**Kick-off: rail-mounted feeding robot for tie-stall barns**

Dairy farmers with tie stalls still carry concentrate to each cow several times a day. Our dealers want a robot that does the round by itself: recognise the cow, drop her ration, go home. Plan for 200 a year.

**The barn.** The robot hangs from one IPE 120 beam, its underside 2.4 m above the passage, under a 2.6 m ceiling. The track has curves down to 2.5 m radius and slopes of 2%. The air is damp and full of ammonia and feed dust. Power is 24 V, 10 A, at one home place only.

**The work**
- Carry 220 kg of pellets (0.7 kg a litre), as two feeds kept apart.
- Six rounds a day, up to 30 minutes each, at 15 m/min or more.
- Give at least 6 kg a minute of either feed, in steps of 100 g, falling no more than 700 mm to the feed table, which is level with the passage.
- Read 134.2 kHz neck tags (ISO 11785) on the left, 850 mm from the rail's centre line. The reading head must yield to a cow's 15 N, yet stand 150 N from a hand at its tip.

**Limits**
- 1.7 m long, and 750 mm wide with the reading head parked.
- 480 kg loaded.
- 24 V on board, 550 W running.

**People and cows**
- It must stop before it presses anyone in its way with more than 150 N, over its full width.
- A cow may lean on it with 500 N.
- No hand may reach moving parts from above.
- The farmer cleans the feed outlets with common hand tools, and can bring a dead robot home by hand.

**Our shop.** We are sheet-metal workers and welders. We have no deep-drawing press and no large moulds, and the edges of long sheets must be smoothed by hand.

The designer's answer:

**What the barn asks of it**

1. **Load cases.** I estimate 180 kg empty and 400 kg loaded, and size the travel gear for 430 kg.
   - Starting up a 2% slope, with 5% starting resistance: 430 × 9.81 × 0.07 = 295 N.
   - The hopper's middle lies two thirds of the way from the front hanger to the rear one. With one compartment full, a single rear wheel can carry nearly all of its trolley's share: 320 × 9.81 × 0.66 = 2.1 kN.
   - A hand puts 150 N on the reader's tip.

**Hanging a long box from a curved rail**

2. **Two swivelling trolleys, 530 mm apart.** A rigid four-wheel carriage is simpler. On a 2.5 m curve, however, its ends stand 6° to the rail, so guide rollers 190 mm apart would be 20 mm out of line. Each trolley therefore turns ±30° on a 30 mm pin in a bronze bush.

3. **Wheels on the lower flange.** Four 100 mm wheels with polyurethane tyres run on 6204 bearings. The 20 mm axle in 42CrMo4 sees 2,100 × 33 / 785 = 88 MPa at the trolley plate. Polyamide rollers guide the flange's edges. Their lugs reach over the flange and catch the trolley if a wheel fails.

4. **One beam carries the hopper.** It is a 50.8 mm square tube with a 3 mm wall, bolted between the end walls. Half of 430 kg, 214 mm behind the rear hanger, gives about 56 MPa. The drive's 380 N, 553 mm above the saddle, puts 210 N m into the rear hanger, so that one has a longer saddle and two gussets.

**Moving when one side is empty**

5. **Both rear wheels are driven.** A gearmotor on one wheel saves a shaft and two chains. But with one side full the wagon still needs 320 × 9.81 × 0.07 = 220 N to start. At a friction of 0.5 that wheel must then carry 440 N, and on the empty side it keeps far less. A cross shaft under the rail drives both wheels through 06B chains.
   - A 200 W motor gives 0.64 N m at 3,000 rpm. Through a 50:1 worm at 60% that is 19 N m, or 380 N at the tyres and 314 mm/s.
   - The shaft's plates slide down 5 mm to tension the chains.
   - A capped hexagon on the worm lets a dead wagon be wound along, 314 / 50 = 6.3 mm a turn.

6. **Batteries.** Contact rails along the track lose: the home supply gives 10 A, while travel, both augers and controls take 11 + 11 + 0.9 = 22.9 A. Two 12 V, 65 Ah batteries lose 11.5 Ah, or 18%, in a 30-minute round at full load. Sprung contacts on the rear trolley recharge them at home.

**Metering two feeds**

7. **An auger for each compartment.** A gate's flow depends on the pellets, while an auger can be counted. Each is 80 mm across. Its pitch grows in two steps from 40 to 60 mm toward the outlet, so that it doesn't draw all its feed from the rear end.
   - The last pitch holds 4,670 mm² × 60 mm × 0.7 kg/l = 196 g. At 70% filling it gives about 140 g a turn, and an eight-tooth disc divides that into 17 g.
   - A 100 W motor and 50:1 worm give 9.5 N m, 19 at the peak. The shear pin breaks at about 30.
   - Each reducer rides on its own shaft stub and passes only torque to the bracket, through rubber bushes.

8. **Hopper.** 1.5 mm stainless sheet withstands ammonia and feed. The walls taper to two troughs with 60° sides. A wedge over each auger takes the feed's weight off it. Both outlets meet in a collector with a 36° floor and one chute.

**Reaching a cow without hurting her**

9. **A sprung arm.** A fixed arm 950 mm long would strike cows and posts. This one swings ±60° and lifts from 30° below level to 70° above.
   - The centring spring gives 4.2 N m at once and 11 N m at the stop: 4 to 10 N at a tip 1.06 m away.
   - A second spring carries the arm's weight, and an index pin parks it raised.
   - With 150 N on the parked tip, the 31.75 × 2 mm tube sees 130 N m / 1,309 mm³ = 99 MPa, and the 8 mm pin 150 × 952 / 70 = 2.0 kN, or 41 MPa.
   - Sideways, the inner arm's neck is the weak place. A welded rib brings it to an estimated 200 MPa, still to be tested.

10. **Stopping on touch.** The safety edges switch after 10 mm and yield 60 more under 150 N. Half the weight on locked wheels at a friction of 0.5 stops in 20 mm. I allow 40, plus 5 while the relays drop. Stop button, both edges and rail-end switch are in series in the circuit that holds in the motors' contactor and the travel relays.

**Making, at 200 a year**

- Stainless sheet: laser-cut, folded, passivated. Edges too long for tumbling are brushed by hand before folding.
- Load-bearing steel on the wagon: mostly S355, laser-cut or sawn, welded where needed, then zinc-plated. The ceiling brackets are mild steel, welded to the rail and painted with it.
- Pins, axles, hubs, bushes and rollers: turned.
- Chute and reader guard: polypropylene sheet, folded hot, as we have no large moulds. Only the tyre is moulded, onto its hub.
- Bought: gearmotors, bearings, chains, batteries, charger, contactor, safety edges, reader, sensors and sealed cases.
- Three varnished boards. At the processor, plugs differ by function, and leads with like plugs are marked. The contactor's coil has a three-pole plug without its middle pole; with a two-pole one like the safety edges', it could be swapped with an edge.

**Assembly and service**

1. Weld the subassemblies; rivet the hopper's walls to its troughs and end walls in food-grade sealant.
2. Bolt in beam and hangers; fit the grids.
3. Push in the augers from the rear; add seals, bearings, bracket and motors.
4. Fit the processor case, control box, chute and battery tray.
5. Slide in the batteries on their sled; add the rear guard, cabinet and side boxes.
6. Bolt on the reader arm, then the front safety edge, which would bar its way. The arm's cable runs in a hose with a slack loop; motor and sensor cables pass through the beam and up the hangers, with slack at the swivels.
7. Build the trolleys onto the swivel pins. Run the wagon onto the hung rail and bolt on the end stops.

For cleaning, four screws free the lower cover and two more the hatch. For the batteries, the rear guard comes off, then the plug and four strap bolts.

**Check against the brief**

- *220 kg:* met, 315 l × 0.7, level full with nothing over.
- *Two feeds kept apart:* met. Under each end of the beam the partition's notch is 8 mm wide and the beam's end plate 6.35 mm thick, which leaves 1.65 mm, too little for a pellet. A 12 mm notch would leave a gap about 6 mm wide and 30 mm high, where a few pellets may cross when the hopper is nearly full, and 220 kg always fills it that far.
- *480 kg loaded:* 400 kg estimated; to be weighed.
- *Length and width:* met, 1,525 mm and 681 mm parked.
- *15 m/min, 2% slope:* met, 18.8 m/min and 380 N against 295.
- *2.5 m curves:* swivels need 6° of their 30°; to be tested on a curved rail.
- *Rail, ceiling and barn air:* the trolleys fit the IPE 120 and the brackets its 200 mm to the ceiling; corrosion life to be tested.
- *550 W at 24 V:* not shown. 22.9 A × 24 V just reaches the limit, and the motor currents are estimates, to be measured under load. If they are higher, the controller must keep one auger off while the wagon travels.
- *Six rounds a day:* met, 69 Ah, about 7 hours' charging before losses, of the 21 hours left between rounds.
- *6 kg/min, 100 g steps:* 8.4 kg/min estimated; to be tested with real pellets.
- *Fall of 700 mm:* met, 609 from the chute's higher lip.
- *Reading at 850 mm:* the arm reaches 954; tag reading to be tested.
- *Yielding at 15 N, standing 150 N:* to be tested.
- *150 N on a person:* missed below the safety edges. Both strips span the parked 681 mm; 400 mm ones would leave 80 mm of the body uncovered on each side. But the arm, the chute and whatever else hangs below the strips stay uncovered. These lower parts need edges of their own in the same stop circuit; how these clear the arm's swing has to be worked out. The model doesn't have them, and they must be in it before release.
- *A cow's 500 N:* the outer ceiling anchors see an estimated 3.4 kN; to be tested.
- *Hands from above:* met over the hopper, missed at the drive (see below). The mesh is 38 × 40 mm, but the grids alone would leave a 41 mm slot open on each side of the beam, 750 mm above the augers. A 3 mm steel strip welded along each side of the beam, cut out round the hangers, narrows it to 2 mm, with 12 mm left at the strip's ends. Openings 20 mm wide let the feed through the strip, and the grids still lift out.
- *Cleaning:* met, a screwdriver and a 3 mm hex key open the way to an 88 mm square hole, through which a brush reaches both outlets.
- *Bringing it home by hand:* open until the rod described here is in the model, as the hexagon sits some 2.3 m up. A cordless drill serves for longer ways. At 6.3 mm a turn, 10 m take about 1,600 turns: 27 minutes with a crank at 60 rpm, 4 with a drill at 400. Each wagon is to come with a removable rod, 1.3 m long with two universal joints, which leads from the hexagon past the hopper down to hand height, so that crank or drill is turned from the passage and nobody winds on a ladder. It may be on only while the main switch is off, as the motor would spin it at 3,000 rpm; a plate on the rod is to say so. Rod and plate aren't drawn yet; the rod's way past hopper and hangers, and the angles of its joints, must be settled before release.

Other points: with the right side full and the left empty, the odometer's wheel keeps only an estimated 37 to 130 N. If it drags instead of turning, the controller takes that for slip and stops the wagon; should tests show this, the odometer needs a sprung wheel of its own. Raised beyond about 25° and swung by hand, the arm leans on chute, side box or safety edge; buffers or a stop against this are still to be designed before release. Fingers can still reach parts of the drive, some 2.4 m up; further sheet covers must keep them out, at the cost of more screws when a chain is changed. How these clear the rail in curves and the shaft's take-up has to be worked out. The model doesn't have them, and they too must be in it before release. The motor-current readings can be about 0.3 A off, so the controller cuts a motor out 0.3 A under its peak, at a reading of 21.7 A for travel and 10.7 A for an auger.

design.py (build123d, millimetres) builds the pieces and their assembly, and ends with product, the parts list, where each made piece names the folder of its shop programs. Its other words: bodies: what moves as one, the first standing still; joins: how the copies of a body hold; joints: a tree, each at 0 in the pose drawn; stops: copies that meet at the end of a range; loops: pins that close a linkage; couples: gears, screws, belts and cables; followers: pushed along until they touch; springs: their two ends; cables: drawn only; order: each copy with the way it comes from, and how far; show: about six seconds of the product at work; stands: false if it is held, hung or bolted down; mounted: what a wall, door or bench holds; along: threaded on before the wire is fixed; window: a spring in windows of both bodies; carries: the load of its use; yearly: how many are made in a year; spec: the ratings, loads, sizes and flows of such a product; drives: what moves each axis; tools: tool points with their payload. Part 1 of 5:

FILE: design.py
"""Rail-hung concentrate feed wagon for tie stalls: two compartments, two dosing augers, one chute and a sprung reader arm."""
import math
from functools import cache

from build123d import *


# Stock
LIGHT, THIN, SHEET, PLATE, MEDIUM, HEAVY, SLAB, THICK = 0.91, 1.21, 1.52, 3.04, 4.76, 6.35, 9.53, 12.7
BEND_RADIUS = {LIGHT: 2, THIN: 2, SHEET: 2, PLATE: 4, MEDIUM: 5, HEAVY: 8}
CLEAR = {3: 3.4, 4: 4.5, 5: 5.5, 6: 6.6, 8: 9, 10: 11, 12: 13.5}
PITCH = {3: 0.5, 4: 0.7, 5: 0.8, 6: 1, 8: 1.25, 10: 1.5, 12: 1.75, 16: 2}
CORNER = 4.5  # where two flanges meet, each stops this short
RIVET_HOLE, PILOT, TAPPING_HOLE = 4.2, 3.3, 4.8
CLINCH_HOLE = {5: 6.4, 6: 8.7}

# Body. Its datum is the sill, the lower edge of the side walls, under the middle of the front face.
WIDTH, LENGTH = 560, 1150
RIM, KNEE, CREASE, KEEL = 885, 495, 220, -240
LEAN, UNDERCUT = 11, 30  # the side walls below the knee, and the cover below the crease
SEAM = 300  # between cabinet and hopper
HOPPER_FRONT, HOPPER_REAR = 325, LENGTH - 25
KEEL_HALF, LIP = 142, 25
WALL_RIVET_Z = (160, 300, 440, 550, 700, 850)
KNEE_PATCH = (20, 40)  # width and height
GROMMET_D, GROMMET_Z = 40, 60
LOWER_WAY = (80, -72)  # cable way from the battery tray to the control box

# Front
LABEL, LABEL_X, LABEL_Z, MIDDLE_LABEL_Z = (135, 144, 0.3), 181, 776, 757
PANEL_POST = 18
PANEL, PANEL_Z, WINDOW, WINDOW_Z = (320, 175, PANEL_POST + SHEET), 560, (135, 35), 611
PANE = (155, 50, 2)
KEYPAD, KEYPAD_Z, KEYPAD_TAIL = (230, 86, 0.6), 532, (30, 3)
FACE_Y, WING_HALF, WING_Z = 130, 166, -108
RING_X, RING_Z, RING_D, RING_HOLES = 83, -172, 80, 16
STOP_Z, BUTTON_RIVET_Z, BREAKER_X, BREAKER_Z = -78, (-36, -138), 72, -67
CROSS_BAR, CROSS_BOLT_X = (548, 28), 155
ELBOW_Y, ELBOW_Z, HOSE_X, HOSE_D = 154, -50, 178, 25
TIE_RAIL, TIE_RAIL_Z = (240, 20, 46), 335  # length, width and height

EDGE, EDGE_RAIL, EDGE_Z = (681, 26, 115), 14, 14  # length, height and depth; it switches after 10 and gives 60 more under 150 N
EDGE_SHIFT = -58  # from the middle of its studs to its own, so that it spans the parked arm too
EDGE_SEAT = -10  # y of the front edge's back: its face leads the display panel by 105
EDGE_STUD_X, EDGE_LEAD_X, STAY_X = 70, -100, 130

# Side boxes
BOX_Y, BOX_LENGTH, BOX_TOP, BOX_BOTTOM = 505, 670, 120, -125
BOX_WAY = 270  # cable ways, to either side of the box's middle
BOX_GEAR_Z, POWER_Y, CONTACTOR_Y = -62, 570, 335

# Dosers
AUGER_X, AUGER_Z, AUGER_D = 85, 75, 80
CORE_D, CORE_WALL = 21.3, 2.6  # half-inch pipe
FLIGHTS = ((40, 4), (50, 4), (60, 8))  # pitch and number, from the inlet to the outlet
TROUGH_R, TROUGH_SLOPE = 44.5, 60
OUTLET_D, OUTLET_WALL, OUTLET_LENGTH = 88.9, 2, 120
CORE_END, SPIGOT, SPIGOT_D, SHEAR_PIN_AT = HOPPER_REAR - 4, 40, 15.8, 16
BRACKET_DEPTH, BRACKET_HEIGHT, BRACKET_STUD_X, BRACKET_STUD_Z = 38, 118, 168, 40
TORQUE_BUSH = (9.6, 16, 20, 2)  # bore, groove, lip and its thickness
COLLECTOR_Y, COLLECTOR_HALF, COLLECTOR_TOP = 195, 140, 130
SLIDE_TOP, SLIDE_ANGLE, SLIDE_END = 25, 36, -250  # the collector's floor
HATCH, HAND_HOLE, HATCH_Z, HATCH_SCREW = (104, 128, SHEET), (88, 88), 68, 55
GUARD_BACK, GUARD_TOP = 1285, 320

# Chute
CHUTE_X, CHUTE_TOP, CHUTE_WIDTH, CHUTE_LENGTH, CHUTE_WALL, CHUTE_R = -273, -127, 100, 268, 3, 8

# Batteries
BATTERY, BATTERY_Y, TERMINAL = (167, 350, 175), (520, 890), (55, 140)
SLED_WIDTH, SLED_LIPS, SLED_WINDOW = 240, (20, 45), (120, 280)
CONNECTOR, CONNECTOR_Y, CONNECTOR_Z, CONNECTOR_POLE = (48, 37, 16), 1070, -110, 8
STRAP, STRAP_BOLT_X, STRAP_R = (38.1, 1.5), 103, 2
STRAP_PAD, PAD_SQUEEZE = (150, 36, 6), 2
STRAP_LEG, STRAP_FOOT, STRAP_HEIGHT = BATTERY[0] / 2 + 1.5, STRAP_BOLT_X + 14, BATTERY[2] + STRAP_PAD[2] - PAD_SQUEEZE

# Boards
BOARD_T, BOARD_MARGIN, DISPLAY_POST = 1.6, 5, 16
CASE_WALL, CASE_BOSS, CASE_END = 2.5, 10, 20  # the sealed cases: wall, height of the board, and room at each of its ends
PROCESSOR_BOARD, PROCESSOR_Z = (220, 110, 3), 430  # length, width, and screws along each long edge
POWER_BOARD, DISPLAY_BOARD = (240, 100, 3), (190, 70, 2)
PROCESSOR_CASE, POWER_CASE = (PROCESSOR_BOARD, 146, 42, 64), (POWER_BOARD, 115, 9, 50)  # board, width, height of the leads above the board, depth
PROCESSOR_PLUGS = {  # x and y of each plug on the board
    "rear edge": (-92, -46), "left auger": (-79, -46), "left level": (-65, -46), "left sounder": (-52, -46), "front edge": (-40, -46),
    "stop button": (-28, -46), "right sounder": (-16, -46), "terminal": (0, -31), "right level": (11, -46), "right auger": (23, -46), "reader": (37, -46),
    "supply": (51, -46), "coil": (63, -46), "control": (84, -46), "rail switch": (-30, 46), "travel": (-14, 46), "odometer": (12, 46), "display": (30, 46)}
PROCESSOR_LEADS = {"terminal": 5, "reader": 6, "control": 7}  # the others are 4 across
POWER_TERMINALS = {"live": (-104, 5), "plus": (-87, 9), "minus": (-70, 9), "travel": (-41, 10), "left auger": (42, 8), "right auger": (92, 8)}  # x along the upper edge, and the lead's diameter
POWER_PLUGS = {"supply": (10, 4), "control": (-22, 7)}  # y along the front edge, and the lead's diameter
POWER_TERMINAL_Y, POWER_PLUG_X = 36, -110
DISPLAY_PLUG, KEYPAD_PLUG = (0, -29), (68, -24)

# Beam and hangers
BEAM, BEAM_Z = 50.8, 852.6
HANGER, HANGER_Y, BOX_WALL = 44.45, (375, 905), 3
SADDLES = ((80, 22.5), (140, 50))  # front and rear: length, and the bolts from the middle
GUSSET = (130, 16, 110)  # foot, tip and height
BEAM_SLEEVE = (17.2, 2.3)  # 3/8-inch pipe
BEAM_ENTRY, BEAM_ENTRY_Z = (42, 18), -12  # for the cables
BEAM_BOLTS = [(x, BEAM_Z + z) for x in (-48, 48) for z in (8, -36)]
GRID_X, GRID_WIDTH, GRID_Z = 161, 190, 865
STRIP_END, STRIP_Z = 12, 17.5  # the strips beside the beam: room for a spanner at each end, and height above the beam's middle
SWITCH_X, SWITCH_BRACKET_Z, SWITCH_Z = -87, (1211, 1275, 1335), 1305

# Rail and trolleys. Their datum is the middle of the rail's underside.
RAIL_Z, RAIL_Y, TRAVEL = 1430, (-900, 2100), 1000
HOME, END_FLAG = -750, TRAVEL - 30  # travel at which the wagon charges, and to the middle of each end magnet
END_MAGNET = (120, 20, 5)  # it holds the rail switch open from 90 before the buffers to 30 past them
RAIL_HEIGHT, RAIL_WIDTH, RAIL_WEB, RAIL_FLANGE, RAIL_ROOT = 120, 64, 4.4, 6.3, 7  # IPE 120
CEILING, CEILING_Y = 200, (-780, 600, 1980)
CEILING_WIDTH, ANCHOR_X = 140, 52
WHEEL_D, HUB_D, TREAD, HUB_LENGTH, WHEEL_X = 100, 88, 22, 36, 10
TYRE_SQUASH = 0.3
WHEEL_Z = RAIL_FLANGE + WHEEL_D / 2 - TYRE_SQUASH
BEARING = (20, 47, 14)  # 6204
HUB_SHOULDER, HUB_MOUTH, SEAT_D, SEAT_END, PILOT_D, SPROCKET_PCD, SPROCKET_THREAD = 3, 41, 78, 30, 56, 66, 10
CHAIN_PITCH, TEETH, TOOTH_WIDTH = 9.525, 30, 5.3  # ISO 06B-1
PITCH_R = CHAIN_PITCH / 2 / math.sin(math.pi / TEETH)
SHAFT_Z = WHEEL_Z - 11 * CHAIN_PITCH
CHEEK_X = 54  # inner face of the trolley plates
CHEEK_OUT = CHEEK_X + HEAVY
DRIVE_FACE = CHEEK_OUT + HEAVY  # outer face of the take-up plates
TAKE_UP, TAKE_UP_BOLT = 5, (65, 9)  # the cross shaft can be lowered so far, for 2% of chain wear; its bolts, from the shaft
ODOMETER_D, ODOMETER_R, ODOMETER_HOLES, ODOMETER_HOLE = 106, 45, 16, 9  # 20 of travel a pulse
SPACER_D, SPACER_Y, SPACER_Z, SPACER_THREAD = 15.875, 63, -12, 18  # 4 under the rail, so that the wagon may lean with one compartment full
YOKE, YOKE_Z, YOKE_BOLT_Y, YOKE_THREAD = (63.5, 25.4), -133, 20, 22
ROLLER_D, ROLLER_BORE, ROLLER_HEIGHT, ROLLER_Y, LUG_Z = 30, 14.25, 15.6, 95, 11.3
ROLLER_SLEEVE = (8.4, 14, 16, 20, 2)  # bore, outside, length, flange and its thickness
ROLLER_PLAY, ROLLER_SET = 0.3, (-1, 2.5)  # each roller is set in a slot to the width of the rail as rolled
ROLLER_X = RAIL_WIDTH / 2 + ROLLER_D / 2 + ROLLER_PLAY
SWIVEL_SEAT = 36
SWIVEL_BUSH = (30.16, SWIVEL_SEAT + 0.08, 25, 44, 3)  # greased; its bore closes as it is pressed in
SWIVEL_PIN_D, SWIVEL_COLLAR, SWIVEL_COLLAR_D = 29.98, 8, 59
SWIVEL_PIN_LENGTH = 1 + YOKE[1] + SWIVEL_BUSH[4]
HANGER_TOP = RAIL_Z + YOKE_Z - 1
HANGER_FOOT = BEAM_Z + BEAM / 2 + MEDIUM
MAST_Z, MAST_TOP, MAST_BOLT_Y, CONTACT_X = 78, 140, 30, 92
BUFFER_X, BUFFER_LENGTH, STOP_ANGLE, STOP_BOLTS = 21, 36, (38.1, 76.2), (36, 62)
CHAIN_ROOM, CHAIN_COVER_X, CHAIN_COVER_SCREW = 52, 51, 20

# Worm gearmotors of frame size 40 and UCFL204 flange bearings
GEARBOX_WIDTH, GEARBOX_PCD, WORM_OFFSET, OUTPUT_D, OUTPUT_PROUD = 84, 75, 40, 18, 3
TRAVEL_MOTOR, AUGER_MOTOR, MOTOR_START = (76, 170), (70, 130), 78
SHAFT_D, SHAFT_PLAY = 20, 0.01
KEY, KEY_DEPTH, LONG_KEY, SHORT_KEY = 6, 3.5, 40, 22  # DIN 6885 A
FLANGE_HOLES, FLANGE_T, INSERT_WIDTH = 90, 11, 33.3
SHAFT_LEFT = -(DRIVE_FACE + INSERT_WIDTH + 1)
SHAFT_SHOULDER = DRIVE_FACE - OUTPUT_PROUD
JOURNAL = GEARBOX_WIDTH + 2 * OUTPUT_PROUD - 0.5
SPROCKET_X, SPROCKET_HUB = WHEEL_X + SEAT_END + TOOTH_WIDTH, 28
BEARING_PLATE_Y = HOPPER_REAR + SHEET + THICK
BRACKET_CROWN = BEARING_PLATE_Y + BRACKET_DEPTH + PLATE
GEARBOX_Y = BRACKET_CROWN + TORQUE_BUSH[3]
STUB_SEAT = GEARBOX_Y - OUTPUT_PROUD - CORE_END
CORE_LENGTH = round(CORE_END - COLLECTOR_Y + 5)
AUGER_BUSH, BUSH_FLOOR = (22, 31.8, 15, 58, 14), 4  # bore, spigot, its length, flange and its thickness; the closed end
BUSH_SCREW, END_THREAD = 22, 18
SEAL_SEAT, SEAL_WIDTH, SEAL_LEAD_IN, SEAL_THROAT = 30, 7, 32, 20.5  # DIN 3760

# Reader arm
TUBE_D, TUBE_WALL, POST_WALL = 31.75, 2, 3
POST_X, POST_Y, POST_TOP, CLAMP_Z, CLAMP_BOLT = 77, FACE_Y - TUBE_D / 2, -180, -208, 38
POST_HOLES = [CLAMP_Z - 25 * k for k in range(3)]  # the arm is set to one of three heights
FOOT_Z, SWING_X, SWING_RANGE = -562, 108, 60
FINGER, ANCHOR, SWING_STOP = 52, 72, 38  # from the swing axis
TANG, TANG_DROP, ANCHOR_LENGTH = 16, 50, 60  # the finger's tang and the anchor are equally wide
LIFT_X, LIFT_Z, ARM_Y, ARM_ANGLE, LIFT_RANGE = 18, -540, 20, 67, (-30, 70)  # trodden on, the tip lies on the passage before the lower stop is met
ARM_TIP, ARM_TAIL = 972, 115
GUARD_START, GUARD_WALL, GUARD_HOLES = 500, 3, 15
READER, READER_SCREWS = (21, TUBE_D, 440), (560, 920)
GUARD_SIDE = TUBE_D / 2 + READER[0] + GUARD_WALL
PIVOT_D, PIVOT_BUSH = 19.9, (20.15, 25.1, 16, 32, 2)  # greased
SLEEVE_D, SLEEVE_BORE, SWING_SLEEVE, LIFT_SLEEVE = 34, 25, 55, 70
PIVOT_SPIGOT, PIVOT_THREAD = 19, 20
SWING_SPIGOT, LIFT_SPIGOT = SLAB + 6, 2  # the swing pin passes through the foot and has a fillet weld on top; the lift pin's hole is filled with weld and ground flush
BUMPER_D, BUMPER_T = 24, 8
ARM_PLATE, RAMP, RAMP_ANGLE = 32, (9, 34), 30  # the plate's width, and its lead-in for the latch pin
STOP_LEAD = 90 - (LIFT_RANGE[1] - LIFT_RANGE[0]) / 2
LIFT_STOP = ((ARM_PLATE + BUMPER_D) / 2 / math.sin(math.radians(STOP_LEAD)), 180 - LIFT_RANGE[1] - STOP_LEAD)  # distance and direction from the lift axis
ARM_BUFFER_X = -235  # in the cross bar's slot, behind the parked arm
LATCH, SPRING_BOLT, SPRING_LOBE = (70, 360 - ARM_ANGLE), (135, 246), 34
SPRING_SET = 45  # moved so far inward in its slot, the bolt winds the lift spring up by 7 degrees
PIVOT_Y = ARM_Y + TUBE_D / 2 + HEAVY
INNER_ARM_Y, INNER_ARM_Z = 46, -583
TAB_EDGE = 48  # from the lift axis to the inner arm's level tab
ARM_RIB = (80, 44, 8, 12)  # length, depth at the tab and at the tip, corner cut off at the bend
WIRE, COIL_R, COIL_PITCH, COILS, COIL_Y, HOOK_AT, HOOK_R = 5.5, 23, 6, 8, 108, 120, 11  # lift spring
SWING_WIRE, SWING_COIL_R, SWING_PITCH, SWING_COILS, SWING_PRELOAD = 5, 21.5, 5.3, 6, 36  # centring spring
LEG_KNEE, LEG_R, LEG_END = 42, 10, ANCHOR + 14  # its legs, from the swing axis

SILL = SPRING_LOBE / 2 - LIFT_Z - SPRING_BOLT[0] * math.sin(math.radians(SPRING_BOLT[1]))

RIGHT, LEFT, BACK, FRONT, UP, DOWN = (1, 0, 0), (-1, 0, 0), (0, 1, 0), (0, -1, 0), (0, 0, 1), (0, 0, -1)
SIDES = (1, -1)
ON_FLOOR = (Align.CENTER, Align.CENTER, Align.MIN)
HANGING = (Align.CENTER, Align.CENTER, Align.MAX)
CUT = Mode.SUBTRACT


# ---------------------------------------------------------------- helpers

def sin(degrees):
    return math.sin(math.radians(degrees))


def cos(degrees):
    return math.cos(math.radians(degrees))


def tan(degrees):
    return math.tan(math.radians(degrees))


def polar(r, degrees):
    return r * cos(degrees), r * sin(degrees)


def at(x, y, z, axis=UP, x_dir=None):
    return Location(Plane((x, y, z), x_dir or (BACK if axis[0] else RIGHT), axis))


def behind(place, grip):
    """The place of a nut at the far side of what a screw passes."""
    return place * Pos(0, 0, -grip) * Rot(180, 0, 0)


def half(z):
    """Half the body's outside width at height z."""
    return WIDTH / 2 - max(KNEE - z, 0) * tan(LEAN)


def inside(z, layers=1):
    return half(z) - layers * SHEET / (cos(LEAN) if z < KNEE else 1)


def on_wall(side, y, z, out=0):
    lean = LEAN if z < KNEE else 0
    return at(side * half(z), y, z, (side * cos(lean), 0, -sin(lean)), BACK) * Pos(0, 0, out)


def facing_front(y):
    return Plane((0, y, 0), RIGHT, FRONT)


def facing_back(y):
    return Plane((0, y, 0), LEFT, BACK)


def outline(points):
    return Face(Wire.make_polygon([Vector(p) for p in points]))


def symmetric(right_half):
    return outline([*right_half, *((-x, y) for x, y in reversed(right_half))])


def prism(plane, sketch, depth, mode=Mode.ADD):
    extrude(plane * sketch, depth, dir=plane.z_dir, mode=mode)


def block(x, y, z, mode=Mode.ADD):
    """A box between two values on each axis."""
    with Locations((min(x), min(y), min(z))):
        Box(abs(x[1] - x[0]), abs(y[1] - y[0]), abs(z[1] - z[0]), align=Align.MIN, mode=mode)


def rod(d, start, end, mode=Mode.ADD, place=Location()):
    with Locations(place * Pos(0, 0, min(start, end))):
        Cylinder(d / 2, abs(end - start), align=ON_FLOOR, mode=mode)


def pierce(places, d, reach=7):
    with Locations(*places):
        Cylinder(d / 2, 2 * reach, mode=CUT)


def tap_drill(size, length):
    """Diameter and depth to the point of the drill under a blind thread."""
    d = round(size - PITCH[size], 1)
    return d, round(length + 2 * PITCH[size] + 0.3 * d, 1)


def blind_threads(places, size, length):
    """Tapped holes against each place's z, with the drill's point below them."""
    d, depth = tap_drill(size, length)
    profile = Plane.XZ * outline([(0, 0), (size / 2, 0), (size / 2, -length), (d / 2, -length), (d / 2, 0.3 * d - depth), (0, -depth)])
    for place in places:
        revolve(place * profile, Axis(place), mode=CUT)


def slot(places, length, width, reach=7):
    """Long holes along each place's x."""
    with BuildSketch() as opening:
        SlotOverall(length, width)
    for place in places:
        extrude(place * opening.sketch, reach, both=True, mode=CUT)


def turned(profile):
    """Revolves (diameter, z) points about Z."""
    revolve(Plane.XZ * outline([(d / 2, z) for d, z in profile]), Axis.Z)


def hexagon(across, start, end, place=Location()):
    with BuildSketch(Plane(place).offset(start)) as section:
        RegularPolygon(across / 2, 6, major_radius=False)
    extrude(section.sketch, end - start)


def bent(points, t, radii=None):
    """Section of folded sheet: the line through points is one face, and the metal lies t to its left."""
    points = [Vector(p) for p in points]
    ways = [(b - a).normalized() for a, b in zip(points, points[1:])]
    lefts = [Vector(-w.Y, w.X) for w in ways]
    edges, ends = [], []
    for shift in (0, t):
        here = start = points[0] + lefts[0] * shift
        for k, corner in enumerate(points[1:-1]):
            turn = math.degrees(math.atan2(ways[k].cross(ways[k + 1]).Z, ways[k].dot(ways[k + 1])))
            hand = math.copysign(1, turn)
            r = (radii[k] if radii else BEND_RADIUS[t]) + t * (turn > 0)
            centre = corner - ways[k] * r * tan(abs(turn) / 2) + lefts[k] * r * hand
            arc = [centre - left * (r * hand - shift) for left in (lefts[k], (lefts[k] + lefts[k + 1]).normalized(), lefts[k + 1])]
            edges += [Edge.make_line(here, arc[0]), Edge.make_three_point_arc(*arc)]
            here = arc[2]
        edges.append(Edge.make_line(here, points[-1] + lefts[-1] * shift))
        ends.append((start, points[-1] + lefts[-1] * shift))
    return Face(Wire(edges + [Edge.make_line(a, b) for a, b in zip(*ends)]))


def flange(plane, p, q, leg, t=SHEET, angle=90, trim=(CORNER, CORNER)):
    """Folds a flange from the edge p-q of a plate that lies on plane, toward the plane's normal. Sizes are outside ones; the metal is to the left of p-q; a trimmed end gets a relief."""
    a, b = plane.from_local_coords(p), plane.from_local_coords(q)
    along, length = (b - a).normalized(), (b - a).length
    out = along.cross(plane.z_dir)
    setback = (BEND_RADIUS[t] + t) * tan(angle / 2)
    edge = Plane(a, along, plane.z_dir).offset(-0.5)
    notch = [(trim[0], -3), (length - trim[1], -3), (length - trim[1], setback), (trim[0], setback)]
    prism(edge, outline(notch), t + 1, CUT)
    for start, end in ((-trim[0] / 2, trim[0]), (length - trim[1], length + trim[1] / 2)):
        if end > start:
            prism(edge, outline([(start, -3), (end, -3), (end, setback + 0.6 * t), (start, setback + 0.6 * t)]), t + 1, CUT)
    section = bent([(-setback - 0.5, 0), (0, 0), polar(leg, angle)], t)
    prism(Plane(b - along * trim[1], out, -along), section, length - sum(trim))


def tray(plane, x, y, legs, t=SHEET):
    """A rectangle with flanges at its lower, right, upper and left edge; a leg of 0 leaves that edge plain."""
    corners = [(x[0], y[0]), (x[1], y[0]), (x[1], y[1]), (x[0], y[1])]
    prism(plane, outline(corners), t)
    for k, leg in enumerate(legs):
        if leg:
            flange(plane, corners[k], corners[(k + 1) % 4], leg, t, trim=(CORNER * bool(legs[k - 1]), CORNER * bool(legs[(k + 1) % 4])))


def board_holes(size):
    length, width, count = size
    return GridLocations((length - 2 * BOARD_MARGIN) / (count - 1), width - 2 * BOARD_MARGIN, count, 2).local_locations


def case_feet(case):
    """The two holes in a case's floor, beyond the board's ends."""
    return [Pos(side * (case[0][0] + CASE_END) / 2, 0, 0) for side in SIDES]


def lid_screws(case):
    board, width, leads, _ = case
    return [Pos(x * (board[0] / 2 + CASE_END - 4), y * (width / 2 - CASE_WALL - 4), CASE_BOSS + leads) for x in SIDES for y in SIDES]


# ---------------------------------------------------------------- fastenings on the body, from its datum

def wall_rivets(side, y):
    return [on_wall(side, y, z) for z in WALL_RIVET_Z]


def hopper_rivets(side):
    return wall_rivets(side, SEAM + 12) + wall_rivets(side, LENGTH - 11) + [on_wall(side, LENGTH - 11, 40)]


def trough_rivets(side):
    return [on_wall(side, HOPPER_FRONT + 40 + 90 * k, TROUGH_EDGE + 15) for k in range(9)]


def cabinet_rivets(side):
    return wall_rivets(side, SEAM - 13)


def roof_rivets(side):
    return [on_wall(side, y, RIM - 14) for y in (50, 200)]


def box_rivets(side, y):
    return [on_wall(side, y, z, SHEET) for z in (30, 90)]


def front_side_screws(side):
    return [on_wall(side, 14, z) for z in (260, 450)]


def cover_screws(side):
    return [on_wall(side, (CREASE - z) * tan(UNDERCUT) + 16, z) for z in (50, 180)]


def tray_bolts(side):
    return [at(side * 162, HOPPER_FRONT + 45 + 235 * k, -SHEET, DOWN) for k in range(4)]


def box_screws(end):
    return [at(x, end * BOX_LENGTH / 2, BOX_BOTTOM + 14, (0, end, 0)) for x in (204, 261)]


def box_gear(side, y):
    """Where a unit lies on the back wall of a side box."""
    return at(side * (half(0) + SHEET), y, BOX_GEAR_Z, (side, 0, 0), (0, side, 0))


def contactor_feet():
    return [box_gear(1, CONTACTOR_Y) * Pos(x, 0, 0) for x in (-50, 50)]


TROUGH_VEE = AUGER_Z - TROUGH_R / cos(TROUGH_SLOPE)
TROUGH_EDGE = (inside(0, 2) - AUGER_X + TROUGH_VEE / tan(TROUGH_SLOPE)) / (1 / tan(TROUGH_SLOPE) - tan(LEAN))
RIDGE_X = THIN / 2 + SHEET
RIDGE = TROUGH_VEE + (AUGER_X - RIDGE_X) * tan(TROUGH_SLOPE)
BULKHEAD_Y = HOPPER_FRONT - SHEET
BOX_RIVET_Y = (SEAM + 12, BOX_Y, 2 * BOX_Y - SEAM - 12)
BOX_WAY_Y = (BOX_Y - BOX_WAY, BOX_Y + BOX_WAY)
CHUTE_Y = (COLLECTOR_Y - CHUTE_WALL, HOPPER_FRONT + CHUTE_WALL)
CHUTE = at(CHUTE_X, sum(CHUTE_Y) / 2, CHUTE_TOP) * Rot(0, LEAN, 0)
CHUTE_BOLTS = [[CHUTE * at(-15, end * (CHUTE_Y[1] - CHUTE_Y[0]) / 2, z, (0, end, 0)) for z in (-30, -95)] for end in (-1, 1)]
ROOF_TOP_RIVETS = [at(x, SEAM - 13, RIM) for x in (-200, 0, 200)]
FRONT_TOP_SCREWS = [at(x, 0, RIM - 18, FRONT) for x in (-230, -77, 77, 230)]
FRONT_EDGE_SCREWS = {side: [at(side * 261, 0, z, FRONT) for z in (830, 675, 528)] for side in SIDES}
PANEL_SCREWS = [at(x * 140, SHEET, PANEL_Z + z * 68, BACK) for x in SIDES for z in SIDES]
GRID_PINS, GRID_SCREWS = ([at(side * GRID_X + x, y, GRID_Z - 14, BACK) for side in SIDES for x in (-60, 60)] for y in (BULKHEAD_Y, HOPPER_REAR + SHEET))
HATCH_SCREWS = [at(0, COLLECTOR_Y - SHEET, HATCH_Z + z * HATCH_SCREW, FRONT) for z in SIDES]
BEAM_END_BOLTS = [[at(x, y, z, way) for x, z in BEAM_BOLTS] for y, way in ((HOPPER_FRONT + HEAVY, BACK), (HOPPER_REAR - HEAVY, FRONT))]
BRACKET_STUDS = [at(side * BRACKET_STUD_X, HOPPER_REAR, AUGER_Z + z * BRACKET_STUD_Z, BACK) for side in SIDES for z in SIDES]
GUARD_BOLTS = [at(side * (KEEL_HALF + THIN), BEARING_PLATE_Y + 20.5, AUGER_Z + z, (side, 0, 0)) for side in SIDES for z in (-40, 40)]
GUARD_SCREWS = [at(side * (KEEL_HALF + THIN), LENGTH - 11, z, (side, 0, 0)) for side in SIDES for z in (-40, KEEL + 40)]
STRAP_BOLTS = [at(side * STRAP_BOLT_X, y, KEEL, DOWN) for y in BATTERY_Y for side in SIDES]
SOUNDERS = [at(side * RING_X, COLLECTOR_Y - SHEET, RING_Z, FRONT, RIGHT) for side in SIDES]
CONTROL_STUDS = [at(side * x, COLLECTOR_Y + PLATE, z, FRONT) for side in SIDES for x, z in ((RING_X - 37, RING_Z), (RING_X + 37, RING_Z), (120, -25))]
FACE_SCREWS = [*(at(side * KEEL_HALF, FACE_Y + 20, z, (side, 0, 0)) for side in SIDES for z in (-130, -210)), *(at(x, FACE_Y + 20, KEEL, DOWN) for x in (-80, 0))]
STOP_SCREWS = [at(x * 30, FACE_Y + PLATE, STOP_Z + z * 26, BACK) for x in SIDES for z in SIDES]
BUTTON_RIVETS = [at(0, FACE_Y - PLATE, z, FRONT) for z in BUTTON_RIVET_Z]
BREAKER_SCREWS = [at(BREAKER_X, FACE_Y - 4, BREAKER_Z + z * 29, FRONT) for z in SIDES]
CROSS_BOLTS = [at(side * CROSS_BOLT_X, FACE_Y - 2 * MEDIUM, -CROSS_BAR[1] / 2, FRONT, UP) for side in SIDES]
EDGES = [at(0, EDGE_SEAT, EDGE_Z, FRONT), at(0, GUARD_BACK, EDGE_Z, BACK)]
EDGE_STUDS, EDGE_LEAD = [Pos(side * EDGE_STUD_X, 0, 0) for side in SIDES], Pos(EDGE_LEAD_X, 0, 0)
CLAMP_BOLTS = [at(POST_X + x * CLAMP_BOLT, FACE_Y - MEDIUM, CLAMP_Z, FRONT) for x in SIDES]
TERMINAL_SOCKET = at(PLATE - KEEL_HALF, ELBOW_Y + 6, ELBOW_Z, LEFT)  # for a herd computer
BUSH_SCREWS = [at(side * AUGER_X, COLLECTOR_Y - AUGER_BUSH[4], AUGER_Z + z * BUSH_SCREW, FRONT) for side in SIDES for z in SIDES]
LEVEL_SENSORS = [at(side * 150, BULKHEAD_Y, 240, FRONT) for side in SIDES]
AUGER_AXES = [at(side * AUGER_X, 0, AUGER_Z, BACK, LEFT) for side in SIDES]
PROCESSOR = at(0, BULKHEAD_Y - CASE_BOSS, PROCESSOR_Z, FRONT, RIGHT)
POWER = box_gear(1, POWER_Y) * Pos(0, 0, CASE_BOSS)
DISPLAY = at(0, SHEET + DISPLAY_POST - PANEL[2], WINDOW_Z - 10, BACK, LEFT)
KEYPAD_SLOT = at(-KEYPAD_PLUG[0], -PANEL[2], WINDOW_Z - 10 - DISPLAY_BOARD[1] / 2 - 4, FRONT)
BATTERY_SOCKET = at(KEEL_HALF - SHEET, CONNECTOR_Y, CONNECTOR_Z, LEFT)
SOCKET_THREADS = [at(-8, y * 9.5, 0, DOWN) for y in SIDES]
GEARBOX_HOLES = [Pos(*polar(GEARBOX_PCD / 2, 45 + 90 * k), 0) for k in range(4)]


# ---------------------------------------------------------------- hopper

def slanted_wall(lower_edge, upright, sill):
    """The right wall between two y: a leaning plate with the given lower outline of (y, z) points, the upright part and the sill flange."""
    plane = Plane((half(0), 0, 0), FRONT, (-cos(LEAN), 0, sin(LEAN)))
    flat = lambda y, z: (-y, z / cos(LEAN))
    prism(plane, outline([flat(y, z) for y, z in [*lower_edge, (upright[1], KNEE), (upright[0], KNEE)]]), SHEET)
    flange(plane, flat(upright[0], KNEE), flat(upright[1], KNEE), RIM - KNEE, angle=LEAN, trim=(0, 0))
    flange(plane, flat(sill[1], 0), flat(sill[0], 0), half(0) - KEEL_HALF - 0.5, angle=90 - LEAN, trim=(0, 0))
    return Plane((WIDTH / 2, 0, 0), FRONT, LEFT)


@cache
def make_right_wall():
    sill_end = HOPPER_REAR - 5
    with BuildPart() as wall:
        upright = slanted_wall([(SEAM, 0), (sill_end, 0), (sill_end, 6), (LENGTH, 6)], (SEAM, LENGTH), (SEAM, sill_end))
        flange(upright, (-SEAM, RIM), (-LENGTH, RIM), 20, trim=(0, 0))
        pierce(hopper_rivets(1) + trough_rivets(1) + [p for y in BOX_RIVET_Y for p in box_rivets(1, y)], RIVET_HOLE)
        pierce(tray_bolts(1), CLINCH_HOLE[6])
        pierce([on_wall(1, BOX_WAY_Y[1], GROMMET_Z)], GROMMET_D)
    return wall.part


@cache
def make_left_wall():
    return mirror(make_right_wall(), Plane.YZ)


def end_wall(plane, leg, lower_edge):
    """A wall that fills the body's section, with flanges for the side walls and along the top; the riveted seams are bedded in food-grade sealant."""
    foot, knee, top = (inside(3), 3), (inside(KNEE), KNEE + SHEET * tan(LEAN / 2)), (inside(RIM), RIM - SHEET)
    rim = [foot, knee, top, *((-x, z) for x, z in (top, knee, foot))]
    prism(plane, outline(rim + lower_edge), SHEET)
    for k in range(5):
        flange(plane, rim[k], rim[k + 1], leg)


def slide_z(x):
    """Underside of the collector's floor."""
    return SLIDE_TOP - (COLLECTOR_HALF - x) * tan(SLIDE_ANGLE)


def spout_outline():
    """The tail of both collector walls, which reaches into the chute."""
    reach = CHUTE_WIDTH / 2 - CHUTE_WALL - CHUTE_R - 1
    x = lambda z: CHUTE_X - reach / cos(LEAN) + (z - CHUTE_TOP) * tan(LEAN)
    low, shoulder = slide_z(SLIDE_END) - 4, -215
    return [(-KEEL_HALF, CHUTE_TOP + 1), (x(CHUTE_TOP), CHUTE_TOP + 1), (x(low), low), (SLIDE_END, low), (shoulder, KEEL)]


@cache
def make_bulkhead():
    with BuildPart() as wall:
        end_wall(facing_front(HOPPER_FRONT), 2 * LIP, [(-KEEL_HALF, 3), *spout_outline(), (KEEL_HALF, KEEL), (KEEL_HALF, 3)])
        for side in SIDES:
            pierce(hopper_rivets(side)[:len(WALL_RIVET_Z)] + cabinet_rivets(side) + box_rivets(side, BOX_RIVET_Y[0]), RIVET_HOLE)
        pierce(ROOF_TOP_RIVETS, RIVET_HOLE)
        pierce([axis * Pos(0, 0, HOPPER_FRONT) for axis in AUGER_AXES], OUTLET_D + 0.2)
        pierce([p * Pos(0, 0, -HEAVY) for p in BEAM_END_BOLTS[0]], CLEAR[8])
        slot([at(0, HOPPER_FRONT, BEAM_Z + BEAM_ENTRY_Z, FRONT, RIGHT)], *BEAM_ENTRY)
        pierce(GRID_PINS, 5)
        pierce(CHUTE_BOLTS[1], CLINCH_HOLE[6])
        pierce(LEVEL_SENSORS, 18.4)
        pierce([at(LOWER_WAY[0], HOPPER_FRONT, LOWER_WAY[1], FRONT)], GROMMET_D)
        pierce([PROCESSOR * p * Pos(0, 0, -CASE_BOSS) for p in case_feet(PROCESSOR_CASE)], 5)
    return wall.part


@cache
def make_rear_wall():
    with BuildPart() as wall:
        end_wall(facing_back(HOPPER_REAR), LIP, [])
        for side in SIDES:
            pierce(hopper_rivets(side)[len(WALL_RIVET_Z):], RIVET_HOLE)
        pierce([axis * Pos(0, 0, HOPPER_REAR) for axis in AUGER_AXES], AUGER_D + 6)
        pierce([p * Pos(0, 0, -HEAVY) for p in BEAM_END_BOLTS[1]], CLEAR[8])
        pierce(GRID_SCREWS, TAPPING_HOLE)
        pierce(BRACKET_STUDS, 6)
    return wall.part


@cache
def make_knee_patch():
    """Welded all round to an end wall and a side wall, it closes the bend relief at the knee"""
    width, height = KNEE_PATCH
    with BuildPart() as patch:
        corners = [(0, 0), (0, height / 2), (-width, height / 2), (-width, -height / 2), (-height / 2 * tan(LEAN), -height / 2)]
        prism(facing_front(PLATE / 2), outline(corners), PLATE)
    return patch.part


HOPPER_MIDDLE = Pos(0, (HOPPER_FRONT + HOPPER_REAR) / 2, 0)
HOPPER_LENGTH = HOPPER_REAR - HOPPER_FRONT


@cache
def make_trough():
    """One half of the W-shaped floor; with the other it closes a hopper of 315 litres. Its lip is bedded in food-grade sealant"""
    lip = TROUGH_EDGE + 28
    feed_side = [(inside(lip, 2), lip), (inside(TROUGH_EDGE, 2), TROUGH_EDGE), (AUGER_X, TROUGH_VEE), (RIDGE_X, RIDGE), (RIDGE_X, RIDGE + LIP)]
    with BuildPart() as trough:
        prism(facing_front(HOPPER_LENGTH / 2), bent(feed_side, SHEET, (BEND_RADIUS[SHEET], TROUGH_R, BEND_RADIUS[SHEET])), HOPPER_LENGTH)
        pierce([HOPPER_MIDDLE.inverse() * p for p in trough_rivets(1)], RIVET_HOLE)
    return trough.part


@cache
def make_partition():
    """Parts the two feeds"""
    top, notch = BEAM_Z - BEAM / 2 - 1, BEAM_Z - 52.5
    end = HOPPER_LENGTH / 2
    short = end - 8  # no pellet passes between it and the beam's end plate
    plane = Plane((-THIN / 2, 0, 0), BACK, RIGHT)
    with BuildPart() as partition:
        prism(plane, symmetric([(end, RIDGE + 2), (end, notch), (short, notch), (short, top)]), THIN)
        flange(plane, (short, top), (-short, top), 20, THIN, trim=(0, 0))
    return partition.part


@cache
def make_wedge():
    """Takes the weight of the feed off the auger below it"""
    with BuildPart() as wedge:
        prism(facing_front(HOPPER_LENGTH / 2), bent([(35, 0), (0, 35 * tan(TROUGH_SLOPE)), (-35, 0)], THIN), HOPPER_LENGTH)
    return wedge.part


@cache
def make_grid():
    """Guard over one compartment; no hand passes its mesh. It hangs on two pins at the front and lifts out after two screws at the rear"""
    plane = Plane((0, 0, 0), RIGHT, DOWN)
    with BuildPart() as grid:
        tray(plane, (-GRID_WIDTH / 2, GRID_WIDTH / 2), (-HOPPER_LENGTH / 2, HOPPER_LENGTH / 2 - 3), (LIP, 16, LIP, 16))
        with BuildSketch(plane):
            with GridLocations(44, 46, 4, 17):
                RectangleRounded(38, 40, 4)
        extrude(amount=SHEET, mode=CUT)
        for places, d in ((GRID_PINS, CLEAR[6]), (GRID_SCREWS, PILOT)):
            pierce([(HOPPER_MIDDLE * Pos(GRID_X, 0, GRID_Z)).inverse() * p for p in places[:2]], d)
    return grid.part


def tube(d, wall, length):
    with BuildPart() as piece:
        rod(d, 0, length)
        rod(d - 2 * wall, 0, length, CUT)
    return piece.part


@cache
def make_tie_rail():
    """The leads are tied to it below the processor's plugs"""
    length, width, height = TIE_RAIL
    with BuildPart() as rail:
        prism(Plane.XY.offset(-width / 2), bent([(length / 2, 0), (length / 2, -height), (-length / 2, -height), (-length / 2, 0)], SHEET), width)
        slot([at(13 * k, -height, 0, FRONT, UP) for k in range(-8, 9)], 8, 3)
    return rail.part


@cache
def make_outlet_tube():
    return tube(OUTLET_D, OUTLET_WALL, OUTLET_LENGTH)


# ---------------------------------------------------------------- collector and chute

COLLECTOR_DEPTH = BULKHEAD_Y - COLLECTOR_Y - PLATE


@cache
def make_collector_front():
    """Carries the auger bushes and the control box"""
    with BuildPart() as plate:
        corners = [(KEEL_HALF, KEEL), (KEEL_HALF, COLLECTOR_TOP + 4), (-KEEL_HALF, COLLECTOR_TOP + 4), *spout_outline()]
        prism(facing_front(COLLECTOR_Y + PLATE), outline(corners), PLATE)
        pierce([axis * Pos(0, 0, COLLECTOR_Y) for axis in AUGER_AXES], AUGER_BUSH[1] + 0.3)
        pierce(BUSH_SCREWS + HATCH_SCREWS, CLINCH_HOLE[5], 20)
        with BuildSketch(facing_back(COLLECTOR_Y)):
            with Locations((0, HATCH_Z)):
                RectangleRounded(*HAND_HOLE, 15)
        extrude(amount=PLATE, mode=CUT)
        pierce(CHUTE_BOLTS[0], CLINCH_HOLE[6])
        pierce(CONTROL_STUDS, 6)
        pierce([at(LOWER_WAY[0], COLLECTOR_Y, LOWER_WAY[1], FRONT)], GROMMET_D)
    return plate.part


@cache
def make_hatch():
    """Behind the lower cover; with it off, both outlets and the collector's floor can be cleaned"""
    with BuildPart() as hatch:
        add(rounded_plate(HATCH, 10))
        pierce([Pos(0, y * HATCH_SCREW, 0) for y in SIDES], CLEAR[5])
    return hatch.part


@cache
def make_collector_floor():
    """Both feeds slide down it to the chute"""
    line = [(SLIDE_END, slide_z(SLIDE_END)), (COLLECTOR_HALF, SLIDE_TOP), (COLLECTOR_HALF, COLLECTOR_TOP - THIN)]
    with BuildPart() as floor:
        prism(facing_front(BULKHEAD_Y), bent(line, THIN), COLLECTOR_DEPTH)
    return floor.part


@cache
def make_collector_roof():
    line = [(COLLECTOR_HALF, COLLECTOR_TOP), (-COLLECTOR_HALF, COLLECTOR_TOP), (-COLLECTOR_HALF, CHUTE_TOP), (CHUTE_X - CHUTE_WIDTH / 2 + 5, CHUTE_TOP)]
    with BuildPart() as roof:
        prism(facing_front(BULKHEAD_Y), bent(line, THIN), COLLECTOR_DEPTH)
    return roof.part


@cache
def make_chute():
    """A plastic duct, folded hot and welded down its inner side; the collector enters through the notch."""
    x, y = CHUTE_WIDTH / 2, (CHUTE_Y[1] - CHUTE_Y[0]) / 2
    flat = x - CHUTE_WALL - CHUTE_R
    with BuildPart() as chute:
        prism(Plane.XY.offset(-CHUTE_LENGTH), bent([(x, 0.2), (x, y), (-x, y), (-x, -y), (x, -y), (x, -0.2)], CHUTE_WALL, [CHUTE_R] * 4), CHUTE_LENGTH - 9)
        block((flat - 4, x), (-y, y), (-140, 0), CUT)
        mouth = [(-x - 1, 20), (-flat, 20), (flat, 0), (flat, -1), (-x - 1, -1)]
        prism(facing_front(y + 1).shift_origin((0, y + 1, -CHUTE_LENGTH)), outline(mouth), 2 * y + 2, CUT)
        pierce([CHUTE.inverse() * p for row in CHUTE_BOLTS for p in row], CLEAR[6])
    return chute.part


# ---------------------------------------------------------------- augers

@cache
def make_auger_core():
    with BuildPart() as core:
        rod(CORE_D, -CORE_LENGTH, 0)
        rod(CORE_D - 2 * CORE_WALL, -CORE_LENGTH, 0, CUT)
        pierce([SHEAR_PIN], 3, CORE_D)
    return core.part


SHEAR_PIN = at(0, 0, -SHEAR_PIN_AT, RIGHT)
FLIGHT_BORE, FLIGHT_SWEEP = CORE_D + 0.4, 358


def helicoid(pitch, section, sweep_angle=FLIGHT_SWEEP):
    """Sweeps a section of (radius, z) points along a right-handed screw."""
    path = Helix(pitch, pitch * sweep_angle / 360, AUGER_D / 4, mode=Mode.PRIVATE)
    return Solid.sweep(Plane.XZ * outline(section), path.edge(), is_frenet=True)


def flight_section(pitch, inner=FLIGHT_BORE / 2, outer=AUGER_D / 2):
    """The sheet is cut the more slantwise, the nearer the core."""
    rise = lambda r: SHEET / 2 * math.hypot(1, pitch / math.tau / r)
    radii = (inner, 17, outer)
    return [(r, -rise(r)) for r in radii] + [(r, rise(r)) for r in reversed(radii)]


@cache
def make_flight(pitch):
    screw = helicoid(pitch, flight_section(pitch))
    with BuildPart() as flight:
        add(screw)
    return flight.part


def make_inlet_flight():
    return make_flight(FLIGHTS[0][0])


def make_middle_flight():
    return make_flight(FLIGHTS[1][0])


def make_outlet_flight():
    return make_flight(FLIGHTS[2][0])


def keyway(z, length):
    """DIN 6885 A, toward +y."""
    with BuildSketch() as seat:
        SlotOverall(length, KEY)
    return at(0, 0, z, BACK, UP) * seat.sketch


def journal(shoulder):
    """The end of a shaft that carries a reducer, from its shoulder back to the axis."""
    seat, d, end = SHAFT_D - SHAFT_PLAY, OUTPUT_D - SHAFT_PLAY, shoulder + JOURNAL
    return [(seat, shoulder - 0.3), (seat - 0.6, shoulder), (d, shoulder), (d, end - 1), (d - 2, end), (0, end)]


STUB_PROFILE = [(0, -SPIGOT), (SPIGOT_D - 2, -SPIGOT), (SPIGOT_D, 1 - SPIGOT), (SPIGOT_D, 0), (SHAFT_D - SHAFT_PLAY, 0), *journal(STUB_SEAT)]


@cache
def make_auger_stub():
    with BuildPart() as stub:
        turned(STUB_PROFILE)
        blind_threads([Pos(0, 0, STUB_SEAT + JOURNAL)], 6, END_THREAD)
        extrude(Pos(0, OUTPUT_D / 2 - KEY_DEPTH, 0) * keyway(STUB_SEAT + JOURNAL / 2, LONG_KEY), KEY, mode=CUT)
        pierce([SHEAR_PIN], 3, CORE_D)
    return stub.part


def bush_profile(bore, outside, length, collar, thickness):
    """A flanged bush: the flange stands on z = 0, and the shank hangs below."""
    return [(bore, 0.5 - length), (bore + 1, -length), (outside - 1, -length), (outside, 0.5 - length), (outside, 0), (collar, 0), (collar, thickness), (bore + 1, thickness), (bore, thickness - 0.5)]


@cache
def make_auger_bush():
    """Closed at its outer end, so that no dust reaches the cabinet."""
    bore, thickness = AUGER_BUSH[0], AUGER_BUSH[4]
    with BuildPart() as bush:
        turned([*bush_profile(*AUGER_BUSH)[:-2], (0, thickness), (0, thickness - BUSH_FLOOR), (bore, thickness - BUSH_FLOOR)])
        pierce([Pos(0, y * BUSH_SCREW, 0) for y in SIDES], CLEAR[5], thickness)
    return bush.part


@cache
def make_bearing_plate():
    """Each seal stops on a shoulder, whose throat centres the stub on a 0.2 shim while the flange bearing is tightened."""
    with BuildPart() as plate:
        with BuildSketch():
            RectangleRounded(2 * BRACKET_STUD_X + 28, BRACKET_HEIGHT, 6)
            RectangleRounded(64, 100, 10, mode=CUT)
            with GridLocations(2 * BRACKET_STUD_X + 28, 0, 2, 1):
                RectangleRounded(88, 48, 10, mode=CUT)
            with GridLocations(2 * AUGER_X, 0, 2, 1):
                Circle(SEAL_THROAT / 2, mode=CUT)
            with GridLocations(2 * AUGER_X, FLANGE_HOLES, 2, 2):
                Circle(5, mode=CUT)
            with GridLocations(2 * BRACKET_STUD_X, 2 * BRACKET_STUD_Z, 2, 2):
                Circle(CLEAR[6] / 2, mode=CUT)
        extrude(amount=THICK)
        with Locations(*(at(side * AUGER_X, 0, 0, DOWN) for side in SIDES)):
            CounterSinkHole(SEAL_SEAT / 2, SEAL_LEAD_IN / 2, SEAL_WIDTH, 90)
    return plate.part

@cache
def make_motor_bracket():
    """Takes only the torque, through rubber bushes: each reducer rides on its own stub."""
    foot, leg = BRACKET_STUD_X + 14, KEEL_HALF - PLATE
    hat = [(-foot, 0), (-leg, 0), (-leg, BRACKET_DEPTH), (leg, BRACKET_DEPTH), (leg, 0), (foot, 0)]
    with BuildPart() as bracket:
        prism(Plane.XY.offset(AUGER_Z - BRACKET_HEIGHT / 2), Pos(0, BEARING_PLATE_Y) * bent(hat, PLATE), BRACKET_HEIGHT)
        crowns = [axis * Pos(0, 0, BRACKET_CROWN) for axis in AUGER_AXES]
        pierce(crowns, 34)
        pierce([crown * p for crown in crowns for p in GEARBOX_HOLES], TORQUE_BUSH[1])
        pierce(BRACKET_STUDS, CLEAR[6], 20)
        pierce(GUARD_BOLTS, CLINCH_HOLE[5])
    return bracket.part


@cache
def make_pulse_disc():
    """Eight teeth for the sensor; it is also the end washer that holds the reducer on its shaft."""
    with BuildPart() as disc:
        with BuildSketch():
            Circle(22)
            with PolarLocations(22, 8):
                Rectangle(12, 8, mode=CUT)
            Circle(CLEAR[6] / 2, mode=CUT)
        extrude(amount=PLATE)
    return disc.part


DISC_COVER_SCREWS = [Pos(side * GEARBOX_PCD / 2, 0, SHEET) for side in SIDES]


@cache
def make_disc_cover():
    """Keeps fingers from the travel drive's pulse disc"""
    with BuildPart() as cover:
        prism(facing_front(29), bent([(-46, 0), (-26, 0), (-26, 11.4), (26, 11.4), (26, 0), (46, 0)], SHEET), 58)
        pierce(DISC_COVER_SCREWS, CLEAR[6])
    return cover.part


@cache
def make_motor_guard():
    """With it off, the main fuse and the battery plug are at hand"""
    x, deep = KEEL_HALF + THIN, GUARD_BACK - HOPPER_REAR - 3
    with BuildPart() as guard:
        tray(facing_front(GUARD_BACK), (-x, x), (KEEL, GUARD_TOP), (GUARD_BACK - LENGTH - 1, deep, deep, deep), THIN)
        block((-x, x), (HOPPER_REAR, BEARING_PLATE_Y + 9), (AUGER_Z - BRACKET_HEIGHT / 2 - 2, AUGER_Z + BRACKET_HEIGHT / 2 + 2), CUT)
        slot([at(0, GUARD_BACK, 180 + 16 * k, BACK, RIGHT) for k in range(6)], 160, 6)
        pierce(GUARD_BOLTS, CLEAR[5])
        pierce(GUARD_SCREWS, TAPPING_HOLE)
        pierce([EDGES[1] * p for p in EDGE_STUDS], CLEAR[6])
        pierce([EDGES[1] * EDGE_LEAD], 8)
    return guard.part


# ---------------------------------------------------------------- battery tray and side boxes

@cache
def make_battery_tray():
    x, brim = KEEL_HALF, half(0) - 3
    section = [(-brim, -SHEET), (-x, -SHEET), (-x, KEEL), (x, KEEL), (x, -SHEET), (brim, -SHEET)]
    with BuildPart() as pan:
        prism(facing_front(LENGTH), bent(section, SHEET), LENGTH - HOPPER_FRONT)
        block((-brim, brim), (HOPPER_REAR - 5, LENGTH), (-8, 1), CUT)
        for side in SIDES:
            pierce(tray_bolts(side), CLEAR[6])
            slot([at(side * x, y, -170 + 20 * k, RIGHT, BACK) for y in BATTERY_Y for k in range(3)], 120, 6)
        slot([at(0, y, KEEL, UP, BACK) for y in BATTERY_Y], SLED_WINDOW[1], SLED_WINDOW[0])  # drains
        pierce(STRAP_BOLTS, CLEAR[6])
        pierce(GUARD_SCREWS, PILOT)
        pierce([BATTERY_SOCKET * p for p in SOCKET_THREADS], CLEAR[4])
    return pan.part


@cache
def make_battery_sled():
    """With the plug pulled and the four strap bolts out, both batteries are drawn out to the rear on it"""
    reach = BATTERY[1] / 2 + 4
    front, rear = BATTERY_Y[0] - reach, BATTERY_Y[1] + reach + 25
    with BuildPart() as sled:
        tray(Plane.XY, (-SLED_WIDTH / 2, SLED_WIDTH / 2), (front, rear), (SLED_LIPS[0], 0, SLED_LIPS[1], 0), THIN)
        with BuildSketch():
            with Locations(*((0, y) for y in BATTERY_Y)):
                RectangleRounded(*SLED_WINDOW, 20)
        extrude(amount=THIN, mode=CUT)
        pierce([Pos(0, 0, -KEEL) * p for p in STRAP_BOLTS], CLEAR[6])
        slot([at(0, rear, SLED_LIPS[1] / 2 + 2, BACK)], 100, 22)  # grip
    return sled.part


@cache
def make_battery_strap():
    """Holds a battery down through its foam pad"""
    x, foot, (width, t) = STRAP_LEG, STRAP_FOOT, STRAP
    with BuildPart() as strap:
        prism(facing_front(width / 2), bent([(-foot, 0), (-x, 0), (-x, STRAP_HEIGHT), (x, STRAP_HEIGHT), (x, 0), (foot, 0)], t, [STRAP_R] * 4), width)
        pierce([Pos(side * STRAP_BOLT_X, 0, 0) for side in SIDES], CLINCH_HOLE[6])
    return strap.part


def box_base():
    """Back wall and shelf of a side box, about the box's middle."""
    end, top, x = BOX_LENGTH / 2 - LIGHT, BOX_TOP - 4, WIDTH / 2 - SHEET - 1
    shelf = Plane.XY.offset(BOX_BOTTOM)
    prism(facing_front(end), bent([(half(top), top), (half(0), 0), (half(0), BOX_BOTTOM), (x, BOX_BOTTOM)], SHEET), 2 * end)
    flange(shelf, (half(0) + 8, -end), (x, -end), LIP, trim=(2, 0))
    flange(shelf, (x, end), (half(0) + 8, end), LIP, trim=(0, 2))
    pierce([p for y in BOX_RIVET_Y for p in box_rivets(1, y - BOX_Y)], RIVET_HOLE)
    pierce([on_wall(1, y - BOX_Y, GROMMET_Z) for y in BOX_WAY_Y], GROMMET_D)
    pierce(box_screws(1) + box_screws(-1), PILOT)


@cache
def make_power_box_base():
    with BuildPart() as base:
        box_base()
        pierce([box_gear(1, POWER_Y - BOX_Y) * p for p in case_feet(POWER_CASE)], 5)
        pierce([Pos(0, -BOX_Y, 0) * p for p in contactor_feet()], 5)
    return base.part


CHARGER_FEET = [Pos(x * 110, y * 35, 0) for x in SIDES for y in SIDES]


@cache
def make_charger_box_base():
    with BuildPart() as base:
        box_base()
        pierce([box_gear(1, 0) * p for p in CHARGER_FEET], 5)
    return base.part


@cache
def make_box_cover():
    x, end = WIDTH / 2, BOX_LENGTH / 2
    with BuildPart() as cover:
        tray(Plane((x, 0, 0), FRONT, LEFT), (-end, end), (BOX_BOTTOM, BOX_TOP), (0, x - half(0) - 0.5, x - half(BOX_TOP) - 0.5, x - half(0) - 0.5), LIGHT)
        prism(facing_front(end + 1), outline([(half(0), -2.5), (half(BOX_TOP - 3) + 0.5, BOX_TOP - 3), (half(0), BOX_TOP - 3)]), BOX_LENGTH + 2, CUT)
        slot(box_screws(1) + box_screws(-1), 16, TAPPING_HOLE)
    return cover.part


# ---------------------------------------------------------------- cabinet

@cache
def make_right_cabinet_side():
    rear, sill_start = SEAM - 0.5, FACE_Y + 5
    slope = lambda z: ((CREASE - z) * tan(UNDERCUT), z)
    with BuildPart() as side:
        upright = slanted_wall([(SHEET, CREASE - SHEET / tan(UNDERCUT)), slope(6), (sill_start, 6), (sill_start, 0), (rear, 0)], (SHEET, rear), (sill_start, rear))
        flange(upright, (-SHEET, KNEE + 20), (-SHEET, RIM), 30, trim=(3, 0))
        pierce(cabinet_rivets(1) + roof_rivets(1), RIVET_HOLE)
        pierce(front_side_screws(1) + cover_screws(1), TAPPING_HOLE)
        pierce(FRONT_EDGE_SCREWS[1], PILOT)
        pierce([on_wall(1, BOX_WAY_Y[0], GROMMET_Z)], GROMMET_D)
    return side.part


@cache
def make_left_cabinet_side():
    return mirror(make_right_cabinet_side(), Plane.YZ)


@cache
def make_cabinet_roof():
    x, rear = inside(RIM), SEAM - 0.5
    plane = Plane((0, 0, RIM), LEFT, DOWN)
    with BuildPart() as roof:
        prism(plane, symmetric([(246, SHEET), (246, 2 * SHEET + 3), (x, 2 * SHEET + 3), (x, rear)]), SHEET)
        flange(plane, (-246, SHEET), (246, SHEET), 30, trim=(2, 2))
        flange(plane, (x, 6), (x, SEAM - 28), LIP, trim=(4, 2))
        flange(plane, (-x, SEAM - 28), (-x, 6), LIP, trim=(2, 4))
        pierce(roof_rivets(1) + roof_rivets(-1) + ROOF_TOP_RIVETS, RIVET_HOLE)
        pierce(FRONT_TOP_SCREWS, PILOT)
    return roof.part


@cache
def make_cabinet_front():
    plane = facing_back(0)
    low, high = (inside(CREASE), CREASE), (inside(KNEE - 6), KNEE - 6)
    with BuildPart() as front:
        prism(plane, symmetric([(half(CREASE), CREASE), (half(KNEE), KNEE), (half(RIM), RIM)]), SHEET)
        flange(plane, low, high, LIP, trim=(4, 2))
        flange(plane, (-high[0], high[1]), (-low[0], low[1]), LIP, trim=(2, 4))
        pierce(FRONT_TOP_SCREWS + FRONT_EDGE_SCREWS[1] + FRONT_EDGE_SCREWS[-1], TAPPING_HOLE)
        pierce(front_side_screws(1) + front_side_screws(-1), PILOT)
        pierce(PANEL_SCREWS, CLEAR[4])
        with BuildSketch(plane):  # behind the raised panel
            with Locations((0, WINDOW_Z - 10)):
                RectangleRounded(DISPLAY_BOARD[0] + 10, DISPLAY_BOARD[1] + 16, 6)
        extrude(amount=SHEET, mode=CUT)
    return front.part


@cache
def make_lower_cover():
    """Service cover over the auger bushes."""
    plane = Plane((0, 0, CREASE), LEFT, (0, cos(UNDERCUT), sin(UNDERCUT)))
    low, high = ((inside(z), (z - CREASE) / cos(UNDERCUT)) for z in (3, CREASE - 1))
    angle = math.degrees(math.acos(sin(UNDERCUT) * sin(LEAN)))
    with BuildPart() as cover:
        prism(plane, symmetric([low, high]), SHEET)
        flange(plane, low, high, LIP, angle=angle, trim=(6, 14))
        flange(plane, (-high[0], high[1]), (-low[0], low[1]), LIP, angle=angle, trim=(14, 6))
        pierce(cover_screws(1) + cover_screws(-1), PILOT)
    return cover.part


@cache
def make_display_panel():
    width, height, depth = PANEL
    plane = facing_back(-depth)
    with BuildPart() as panel:
        tray(plane, (-width / 2, width / 2), (PANEL_Z - height / 2, PANEL_Z + height / 2), [depth] * 4)
        with BuildSketch(plane):
            with Locations((0, WINDOW_Z)):
                RectangleRounded(*WINDOW, 2)
        extrude(amount=SHEET, mode=CUT)
        slot([KEYPAD_SLOT], *KEYPAD_TAIL)  # under the keypad
    return panel.part


def rounded_plate(size, r):
    with BuildPart() as plate:
        with BuildSketch():
            RectangleRounded(size[0], size[1], r)
        extrude(amount=size[2])
    return plate.part


@cache
def make_strap_pad():
    return rounded_plate(STRAP_PAD, 3)


@cache
def make_window():
    return rounded_plate(PANE, 3)


@cache
def make_warning_plate():
    return rounded_plate(LABEL, 3)
